We sell prints, small canvases and menu cards to gift shops and cafés, and they keep asking for something to stand them on.
Please design a folding tabletop easel that we can sell alone or post with a print.

1. Volume: 50,000 a year.
2. It takes anything from a postcard (105 x 148 mm, either way up) to a picture 250 mm wide and 200 mm high, up to 20 mm thick and 0.5 kg.
3. The picture leans back 15 to 30 degrees from upright and sits level within 1 degree.
4. It does not tip with the heaviest picture set 25 mm off centre.
5. It is opened, set and folded by hand, without tools and with nothing to take off. If something must be tightened, count on 0.15 to 0.4 N m from the fingers.
6. Once set, it holds its angle against a 3 N push where it meets the table at the back, whether the push folds or spreads it.
7. Folded, it fits a box of 250 x 180 x 45 mm inside.
8. It weighs no more than 60 g, to stay within our postage step.
9. It is used indoors, on dry tables, and wiped with a damp cloth. The look is matt dark brown.
10. Works cost, assembled and bagged: 0.90 euro at most.
11. The maker is a small-wares shop. It has moulders, lathes, routers, crosscut saws that swing to 60 degrees, drilling jigs, presses for gluing and bending, tumblers, and spray and dip finishing. It buys in moulded plastics, wire and sheet-metal parts, and stock hardware.

## Design

**What the picture asks of the frame**

The heaviest picture weighs 0.5 kg x 9.8 = 4.9 N, so I design for 5 N on the ledge. Three cases matter:

- The picture stands 25 mm off centre and tries to tip the easel sideways.
- A 20 mm thick canvas loads the ledge far out and tries to roll it forward.
- A 3 N push at the rear foot tries to fold or spread the easel.

Three feet stand without rocking on any table. That suggests two front legs, a ledge across them and one rear leg.

**Where the rear leg goes, and what holds it**

| Choice | Option | Result |
|---|---|---|
| Rear leg | Behind the front legs, on a hinge | 25 mm ledge + 9 + 9 = 43 mm folded, before any hinge knuckle, in a 45 mm box. Needs a cross-piece, a hinge and its screws |
| | **Between the front legs, on one bolt** | 25 + 9 = 34 mm folded. The bolt joins all three legs |
| Holding the angle | Cord to the ledge | Stops spreading but not folding, so it fails the 3 N push one way |
| | **Friction, clamped by a wing nut** | Holds both ways, at any angle |
| Material | Moulded plastic | Tools for four pieces weigh heavily on a 0.90 euro article |
| | Beech | 90 cm³ x 0.72 g/cm³ + 8 g of steel = 73 g, over the limit |
| | **Pine** | 90 x 0.5 + 8 = 53 g |

Beech would resist denting under the bolt better. The mass limit rules it out at these sizes.

**Making three legs meet on one bolt**

The front legs splay, so their plain sides would touch the rear leg only along an edge. Each therefore gets a long mitre on the inside of its top, at the splay angle. Both mitres then lie flat on the rear leg's sides, and the bolt passes square through these faces.

I set the splay at 15.5 degrees a side. The square-cut feet stand on their inner corners, 118 mm apart. With a thin 200 mm picture and the rear leg open by 35 degrees, the weight falls about 46 mm behind the front feet, on a base 116 mm deep. The support there reaches 58.8 x (1 - 46/116) = 35 mm to each side. At 10 degrees of splay it would reach only about 21 mm, short of the 25 mm asked.

The mitre is 30 mm long and ends in a 2 mm blunt tip instead of a feather edge. Legs of 10 x 9 mm leave 2.35 mm of wood on each side of a 4.3 mm bore.

**Lean, and a ledge without a lip**

The rear leg's foot is 201 mm below the bolt and the front feet are 212 mm below it. Folded, the rear foot stays inside the outline. Opened by 35 degrees, the frame leans about 23 degrees. The ledge then slopes back towards the legs, so the picture does not slide off forwards and needs no lip.

The ledge is 25 mm deep for a 20 mm canvas. At its top face the gap between the front legs is 90 mm, so an upright postcard still rests on both. A ledge much nearer the feet would widen that gap past the card.

One screw at each crossing is enough, because ledge and legs close a triangle. With 5 N at the front edge, the ledge tries to roll about its lower back corner, 3.5 mm below the screws: 5 x 25 / 3.5 = 36 N on the pair. With the picture off centre, the nearer screw takes about 27 N, a small pull for 11 mm of screw in pine.

**How hard fingers can clamp**

Wood rubs at a coefficient of about 0.4. A nut turning on pine would rub at a radius of about 3.5 mm, and the thread adds about 0.42 mm of effective arm. At 0.15 N m the bolt would pull 150 / (0.4 x 3.5 + 0.42) = 82 N. Two faces with a mean radius of about 5.8 mm would hold 2 x 0.4 x 82 x 5.8 = 0.38 N m. At the foot that is 0.38 / 0.201 = 1.9 N, short of the 3 N asked.

So the nut turns on a steel washer. Steel rubs on steel at about 0.15, and 0.15 N m then pulls 150 / (0.15 x 3.5 + 0.42) = 159 N. This holds 2 x 0.4 x 159 x 5.8 = 0.74 N m, or 3.7 N at the foot.

The picture itself asks less than 0.1 N m: 1.9 N on the rear foot, at most 49 mm behind the bolt when the leg is open by 40 degrees.

The heaviest picture on a slippery table takes 0.1 / 0.201 = 0.5 N of the 3.7 N. The 3.2 N left rests on guessed friction and on mitres that press evenly.

The outer faces of the front legs slope by 15.5 degrees to the bolt. Bearing straight on them, the head and the nut would dent the pine, and the off-centre pull would bend the bolt, to an estimated 190 MPa. Each front leg therefore has a seat cut square to the bolt, with 3.9 mm of wood left under it. The seat runs out 5 mm above the bolt, clear of the washer, and ends 8 mm below it. If it ended at 5 mm there too, the wings would have under 1 mm of room above the leg; at 8 mm they have 1.9 mm. At 0.4 N m the pull rises to 423 N, and how far the pine yields has to be tested.

**Bought hardware**

- **Bolt, M4 x 25, pan head.** The clamped length is 18.6 mm with the washer, and the nut's boss is 5.2 mm high. A 20 mm bolt would fill less than a third of the nut; 25 mm passes through with 1.2 mm to spare.
- **Washer, M4.** It is 9 mm across, as wide as the leg, and 0.8 mm thick.
- **Wing nut, M4.** One turn gives 0.7 mm of slack, which frees the leg.
- **Two countersunk wood screws, 2.5 x 20.** They go through the 9 mm legs and 11 mm into the ledge.

**Pieces and processes at 50,000 a year**

| Piece | Material | Process | What it asks of the shape |
|---|---|---|---|
| Front legs, left and right | Pine, brown oil stain | Crosscut, mitre and seat routed, both holes drilled in one jig, tumbled, dipped | The mitre is 74.5 degrees off a square cut, beyond our saws. The seat runs right across the leg, parallel to the mitre. The bore starts square on the mitre. Only the countersink makes a leg left or right |
| Rear leg | Pine, brown oil stain | Crosscut, drilled in a jig, tumbled, dipped | Square ends, one hole |
| Ledge | Pine, brown oil stain | Crosscut, both pilots drilled in one jig, tumbled, dipped | Pilots centred in the back edge |
| Bolt, washer, wing nut | Steel, dull brass plating | Bought | Stock sizes |
| Ledge screws | Blackened steel | Bought | Heads sit 0.1 mm below the surface |

All three legs share one planed section. The stain soaks in and leaves the clamped faces bare enough to grip, where a lacquer film would lie between them.

**Assembly, with the ledge last**

1. Put the left leg, the rear leg, the right leg and the washer on the bolt, and run the nut on loosely.
2. Stand the ledge in a fixture, pilots up, and lay the legs on it against stops.
3. Drive both screws. The pilot spacing of 102.6 mm must match the splay that the mitres give, or the mitres bear on one edge.
4. Tighten the nut once to 0.3 N m to bed the head and the washer. Then check the easel open on a flat plate, fold it and bag it.

**Check against the brief**

| Need | Verdict |
|---|---|
| 50,000 a year | Not shown: the processes and stock hardware suit, but 100,000 front legs a year need a mitre and a seat routed, and the machine hours have to be worked out |
| Picture sizes and 0.5 kg | Met by calculation: 90 mm gap for a 105 mm card, 25 mm ledge for 20 mm of thickness |
| Lean of 15 to 30 degrees | Met: the frame leans 21 to 25 degrees for openings of 30 to 40 degrees, and a tall picture at least 19 |
| Level within 1 degree | To be tested; it rests on the jigs and the fixture |
| 25 mm off centre | Met from 30 degrees of opening up: 33 mm at the worst. Open by less than about 20 degrees it would tip, so a mark for the least opening has to be added |
| By hand, nothing taken off | Met: one turn frees the leg, and the nut leaves the bolt only after about nine |
| 3 N at the rear foot | Not shown: by estimate 3.7 N at 0.15 N m, or 3.2 N with the heaviest picture on a slippery table. The margin is small, and the clamped faces overlap less at 40 degrees, so this is to be tested there at 0.15 N m with that picture. If the leg slips, those faces must be made wider |
| Box of 250 x 180 x 45 mm | Met: 225 x 158 x 34 mm, or 39.5 mm with the wings turned crosswise |
| 60 g | Met: 53 g with pine at 0.5 g/cm³. Pine denser than about 0.57 g/cm³ would miss it, so we take stock only up to 0.55 g/cm³, which gives 58 g. Stain and cord must stay within the 2 g left, to be checked by weighing |
| Indoor use, wiping, matt brown | The wood is stained to suit; wiping to be tested. The bolt, washer and nut are brass-coloured, so they need a brown finish unless the buyer, still to be asked, agrees to brass |
| 0.90 euro | Not costed, and the seats, washer and cord add to it, so a costing must come before release. Served by one leg section and stock hardware, in ten pieces with the washer and cord |

Weak spots, of which I accept only the last:

- The pine yields under the head and the washer, so the nut will want another part of a turn now and then. The hold on the rear leg fades with the pull. This needs a test over weeks, and if too little is left, a spring washer has to keep up the pull.
- Nothing stops the rear leg from opening too far when the nut is loose. The picture then comes down with the easel, so a cord from the rear leg to the ledge must stop it at 40 degrees; its length and fixing have to be worked out.
- The rear leg's top end comes 6.6 mm in front of the front legs when open. A picture taller than about 160 mm rests on it and stands about 2 degrees steeper. A wing left pointing forwards stands 5.5 mm in front of the legs and can touch a picture of about that height.

**A rear leg that can still open too far**

The model that follows has no cord yet, and the easel can't be released without it.

design.py (build123d, millimetres) builds the pieces and their assembly, and ends with product, the parts list, where each made piece names the folder of its shop programs. Its other words: bodies: what moves as one, the first standing still; joints: a tree, each at 0 in the pose drawn; after: joints that move first; holds_by: the pair that keeps a setting, or hand, or load; lifted: off the floor for this move; stops: copies that meet at the end of a range; order: each copy with the way it comes from, and how far; show: about six seconds of the product at work; comes_out: pulls right out; yearly: how many are made in a year; spec: the ratings, loads, sizes and flows of such a product.

FILE: design.py
"""Folding tabletop easel of stained pine: an A-frame with a ledge, and a rear leg clamped by a wing nut."""

from math import atan, ceil, cos, degrees, radians, sin, tan

from build123d import *


# Planed stock, one section for all three legs
LEG_W = 10
LEG_T = 9
EDGE_R = 0.5

# Front legs
FRONT_L = 230
SPLAY = 15.5  # of each leg from the centre line, and so the angle of its mitre
TIP_W = 2  # blunt end left beside the mitre
PIVOT_FROM_TIP = 11.5  # along the mitre
PIVOT_D = 4.3  # close clearance for M4
SEAT_UP = 5  # from the pivot toward the tip, where the seat runs out at the outer face
SEAT_DOWN = 8  # from the pivot toward the foot, to leave the wings room
SCREW_FROM_FOOT = 46
CLEAR_D = 2.8  # clearance for the wood screw
SINK_D = 5.2  # 90 degree countersink

# Rear leg
REAR_L = 214
PIVOT_FROM_TOP = 13

# Ledge
LEDGE_L = 158
LEDGE_DEPTH = 25
LEDGE_T = 8
PILOT_D = 1.7
PILOT_DEPTH = 12

# Pivot bolt, ISO 7045 M4
BOLT_D = 4
BOLT_L = 25
BOLT_PITCH = 0.7
HEAD_D = 8
HEAD_H = 3.1
HEAD_R = 2
BOLT_RECESS = (4.4, 2.4, 1)  # cross recess: across, deep, width of an arm

# Washer, ISO 7089 M4
WASHER_D = 9
WASHER_BORE = 4.3
WASHER_T = 0.8

# Wing nut, DIN 315 M4
BOSS_D = 8
BOSS_TOP_D = 6.4
BOSS_H = 5.2
WING_SPREAD = 20
WING_H = 10.4
WING_T = 2
WING_ROOT = 1.3  # above the bearing face
WING_WIDEST = 6  # height at which the wings reach their spread
WING_GAP = 10  # between the wings at their tops
WING_R = 2.6
WING_EDGE_R = 0.7
NUT_ANGLE = 20  # of the wings to the frame, when tight

# Ledge screws, countersunk wood screws
SCREW_D = 2.5
SCREW_L = 20
SCREW_HEAD_D = 5
SCREW_POINT = 3
SCREW_RECESS = (3, 1.5, 0.6)

# Movement, in degrees
OPEN = 35  # rear leg in use
SWING = 348  # there is no opening stop: the leg can go right over to the ledge's front
NUT_LOOSE = 360

# The frame: origin in the middle of the pivot, x along the bolt, y toward the top, z toward the back
RIGHT, LEFT = 1, -1
MITRE_L = (LEG_W - TIP_W) / sin(radians(SPLAY))
BORE_L = TIP_W / cos(radians(SPLAY)) + (PIVOT_FROM_TIP - SEAT_UP) * tan(radians(SPLAY))  # through a front leg, from mitre to seat

# The head bears on the left leg's seat, and the nut on a washer in the right leg's seat. They are drawn as they first touch.
# As the washer beds into the pine, the wings come nearer to the leg; they have room for 1.9.
HEAD_X = LEG_W / 2 + BORE_L
NUT_X = HEAD_X + WASHER_T
NUT_OFF = 360 * ceil((BOLT_L - HEAD_X - NUT_X) / BOLT_PITCH)  # the nut leaves the bolt's end


def mitre_plane(side):
    """A front leg's mitre, in the leg's own coordinates: origin on the pivot, x toward the tip, z out of the wood."""
    c, s = cos(radians(SPLAY)), sin(radians(SPLAY))
    pivot = (FRONT_L - PIVOT_FROM_TIP * c, side * (TIP_W - LEG_W / 2 + PIVOT_FROM_TIP * s), 0)
    return Plane(origin=pivot, x_dir=(c, -side * s, 0), z_dir=(s, side * c, 0))


def leg_place(side):
    """A front leg in the frame, with its mitre on the side of the rear leg."""
    return Pos(side * LEG_W / 2, 0, 0) * Rot(0, 0, 90 + side * SPLAY) * Pos(-mitre_plane(side).origin)


SCREW_X, LEDGE_Y, _ = (leg_place(RIGHT) * Pos(SCREW_FROM_FOOT, 0, 0)).position

# Folded, the easel lies on the front edge of its ledge and on its head
LEAN = atan(LEDGE_DEPTH / (PIVOT_FROM_TOP - LEDGE_Y - LEDGE_T / 2))
PIVOT_Z = PIVOT_FROM_TOP * sin(LEAN) + LEG_T / 2 * cos(LEAN)
FRAME = Pos(0, 0, PIVOT_Z) * Rot(-degrees(LEAN), 0, 0)


def stick(length, width, height):
    """Planed stock with eased edges, along x from the origin."""
    with BuildPart() as stock:
        with BuildSketch(Plane.YZ):
            RectangleRounded(width, height, EDGE_R)
        extrude(amount=length)
    return stock.part


def front_leg(side):
    """Foot at the origin, back face up."""
    mitre = mitre_plane(side)
    with BuildPart() as leg:
        add(stick(FRONT_L, LEG_W, LEG_T))
        split(bisect_by=mitre, keep=Keep.BOTTOM)
        with Locations(mitre):
            Hole(PIVOT_D / 2)
        with Locations(mitre), Locations((-SEAT_DOWN, 0, -BORE_L)):
            Box(2 * SEAT_DOWN, 2 * LEG_T, LEG_W, align=(Align.MIN, Align.CENTER, Align.MAX), mode=Mode.SUBTRACT)
        with Locations((SCREW_FROM_FOOT, 0, LEG_T / 2)):
            CounterSinkHole(CLEAR_D / 2, SINK_D / 2, counter_sink_angle=90)
    return leg.part


def make_right_leg():
    return front_leg(RIGHT)


def make_left_leg():
    return front_leg(LEFT)


def make_rear_leg():
    """Top end at the origin."""
    with BuildPart() as leg:
        add(stick(REAR_L, LEG_W, LEG_T))
        with Locations(Plane.XZ), Locations((PIVOT_FROM_TOP, 0)):
            Hole(PIVOT_D / 2)
    return leg.part


def make_ledge():
    """Centred on the origin, back edge up."""
    with BuildPart() as ledge:
        with Locations((-LEDGE_L / 2, 0, 0)):
            add(stick(LEDGE_L, LEDGE_T, LEDGE_DEPTH))
        with Locations((-SCREW_X, 0, LEDGE_DEPTH / 2), (SCREW_X, 0, LEDGE_DEPTH / 2)):
            Hole(PILOT_D / 2, PILOT_DEPTH)
    return ledge.part


def cross_recess(across, depth, arm):
    """The room for a cross driver, down from z = 0."""
    with BuildPart() as recess:
        for plane in (Plane.XZ, Plane.YZ):
            with BuildSketch(plane):
                Polygon((-across / 2, 0), (-arm / 2, -depth), (arm / 2, -depth), (across / 2, 0), align=None)
            extrude(amount=arm / 2, both=True)
    return recess.part


def make_pivot_bolt():
    with BuildPart() as bolt:
        with BuildSketch():
            Circle(HEAD_D / 2)
        extrude(amount=HEAD_H)
        fillet(bolt.edges().sort_by(Axis.Z)[-1], HEAD_R)
        with BuildSketch():
            Circle(BOLT_D / 2)
        extrude(amount=-BOLT_L)
        chamfer(bolt.edges().sort_by(Axis.Z)[0], BOLT_PITCH / 2)
        with Locations((0, 0, HEAD_H)):
            add(cross_recess(*BOLT_RECESS), mode=Mode.SUBTRACT)
    return bolt.part


def make_washer():
    with BuildPart() as washer:
        with BuildSketch():
            Circle(WASHER_D / 2)
            Circle(WASHER_BORE / 2, mode=Mode.SUBTRACT)
        extrude(amount=WASHER_T)
    return washer.part


def make_wing_nut():
    root, tip = (BOLT_D + BOSS_TOP_D) / 4, WING_SPREAD / 2
    with BuildPart() as nut:
        with BuildSketch(Plane.XZ) as wing:
            Polygon((root, WING_ROOT), (tip, WING_WIDEST), (tip, WING_H), (WING_GAP / 2, WING_H), (root, BOSS_H - WING_ROOT), align=None)
            fillet(wing.vertices().sort_by(Axis.X)[2:], WING_R)
        extrude(amount=WING_T / 2, both=True)
        fillet(nut.faces().filter_by(Axis.Y).edges(), WING_EDGE_R)
        mirror(about=Plane.YZ)
        Cone(BOSS_D / 2, BOSS_TOP_D / 2, BOSS_H, align=(Align.CENTER, Align.CENTER, Align.MIN))
        Hole(BOLT_D / 2)
    return nut.part


def make_ledge_screw():
    r, head_r = SCREW_D / 2, SCREW_HEAD_D / 2
    with BuildPart() as screw:
        with BuildSketch(Plane.XZ):
            Polygon((0, 0), (0, -SCREW_L), (r, SCREW_POINT - SCREW_L), (r, r - head_r), (head_r, 0), align=None)
        revolve(axis=Axis.Z)
        add(cross_recess(*SCREW_RECESS), mode=Mode.SUBTRACT)
    return screw.part


if __name__ == "__main__":
    screw = make_ledge_screw()
    screw_z = LEG_T / 2 - (SINK_D - SCREW_HEAD_D) / 2  # seated in the countersink
    assembly = Compound(children=[
        FRAME * Pos(0, LEDGE_Y, -(LEG_T + LEDGE_DEPTH) / 2) * make_ledge(),  # Ledge-1
        FRAME * leg_place(LEFT) * make_left_leg(),  # Left leg-1
        FRAME * leg_place(RIGHT) * make_right_leg(),  # Right leg-1
        FRAME * Pos(0, PIVOT_FROM_TOP, 0) * Rot(0, 0, -90) * make_rear_leg(),  # Rear leg-1
        FRAME * Pos(-HEAD_X, 0, 0) * Rot(0, -90, 0) * make_pivot_bolt(),  # Pivot bolt-1
        FRAME * Pos(HEAD_X, 0, 0) * Rot(0, 90, 0) * make_washer(),  # Washer-1
        FRAME * Pos(NUT_X, 0, 0) * Rot(0, 90, 90 - NUT_ANGLE) * make_wing_nut(),  # Wing nut-1
        *[FRAME * Pos(side * SCREW_X, LEDGE_Y, screw_z) * screw for side in (LEFT, RIGHT)],  # Ledge screw
    ])

PIVOT = [0, 0, PIVOT_Z]
BACK = [0, sin(LEAN), cos(LEAN)]
TO_FEET = [0, -cos(LEAN), sin(LEAN)]
STAINED_PINE = {"material": "pine", "finish": "walnut"}
PLATED_STEEL = {"material": "cold-heading steel C10C", "finish": "brass"}

product = {
    "name": "Tabletop easel",
    "yearly": 50000,
    "pieces": {
        "Ledge": {"folder": "ledge", **STAINED_PINE},
        "Left leg": {"folder": "left_leg", **STAINED_PINE},
        "Right leg": {"folder": "right_leg", **STAINED_PINE},
        "Rear leg": {"folder": "rear_leg", **STAINED_PINE},
        "Pivot bolt": {"bought": f"ISO7045 M{BOLT_D}x{BOLT_L}", **PLATED_STEEL},
        "Washer": {"bought": f"ISO7089 M{BOLT_D}", **PLATED_STEEL, "material": "cold-rolled steel"},
        "Wing nut": {"bought": f"DIN315 M{BOLT_D}", **PLATED_STEEL},
        "Ledge screw": {"bought": f"WOOD {SCREW_D}x{SCREW_L}", "finish": "blackened steel"},
    },
    "bodies": {
        "frame": ["Ledge-1", "Left leg-1", "Right leg-1", "Washer-1", "Ledge screw-1", "Ledge screw-2"],
        "bolt": ["Pivot bolt-1"],
        "rear leg": ["Rear leg-1"],
        "nut": ["Wing nut-1"],
    },
    "joints": [
        # The easel is picked up to be set: lying down, the wings and the rear leg's top would meet the table.
        # The bolt is free in its bores until the nut draws its head onto the left leg.
        {"name": "bolt", "type": "hinge", "on": "frame", "moves": "bolt", "at": PIVOT, "axis": [1, 0, 0],
         "after": {"loosen": NUT_LOOSE}, "holds_by": ["Pivot bolt-1", "Left leg-1"], "lifted": True},
        {"name": "loosen", "type": "screw", "on": "bolt", "moves": "nut", "at": PIVOT, "axis": [1, 0, 0],
         "pitch": BOLT_PITCH, "range": [0, NUT_OFF], "comes_out": True, "lifted": True},
        # The nut squeezes the rear leg between both mitres; one of the two is named
        {"name": "open", "type": "hinge", "on": "frame", "moves": "rear leg", "at": PIVOT, "axis": [-1, 0, 0],
         "range": [0, SWING], "after": {"loosen": NUT_LOOSE}, "holds_by": ["Rear leg-1", "Right leg-1"], "lifted": True},
    ],
    "stops": [
        {"joint": "loosen", "at": 0, "between": ["Wing nut-1", "Washer-1"]},
        {"joint": "open", "at": 0, "between": ["Rear leg-1", "Ledge-1"]},
        {"joint": "open", "at": SWING, "between": ["Rear leg-1", "Ledge-1"]},
    ],
    "order": [
        {"group": "legs", "steps": [
            {"put": ["Pivot bolt-1"]},
            {"put": ["Left leg-1"], "from": [1, 0, 0], "travel": 35},
            {"put": ["Rear leg-1"], "from": [1, 0, 0], "travel": 30},
            {"put": ["Right leg-1"], "from": [1, 0, 0], "travel": 20},
            {"put": ["Washer-1"], "from": [1, 0, 0], "travel": 15},
            {"put": ["Wing nut-1"], "from": [1, 0, 0], "travel": 15},
        ]},
        # The ledge stands in a fixture, whose stops bring the legs' screw holes over its pilots
        {"put": ["Ledge-1"]},
        {"put": ["@legs"], "from": BACK, "travel": 20},
        {"put": ["Ledge screw-1", "Ledge screw-2"], "from": BACK, "travel": 25},
    ],
    "show": [
        {"move": {"loosen": NUT_LOOSE}, "seconds": 1.5},
        {"move": {"open": OPEN}, "seconds": 2.5},
        {"move": {"loosen": 0}, "seconds": 2},
    ],
    "spec": {
        "grams": 53,
        "loads": [
            {"on": "Ledge-1", "newtons": 5, "way": TO_FEET},
            {"joint": "open", "newtons": 3},  # a push across the rear foot
            {"joint": "loosen", "newton_metres": 0.3},  # finger tight; by estimate 0.15 is enough to hold that push
        ],
    },
}
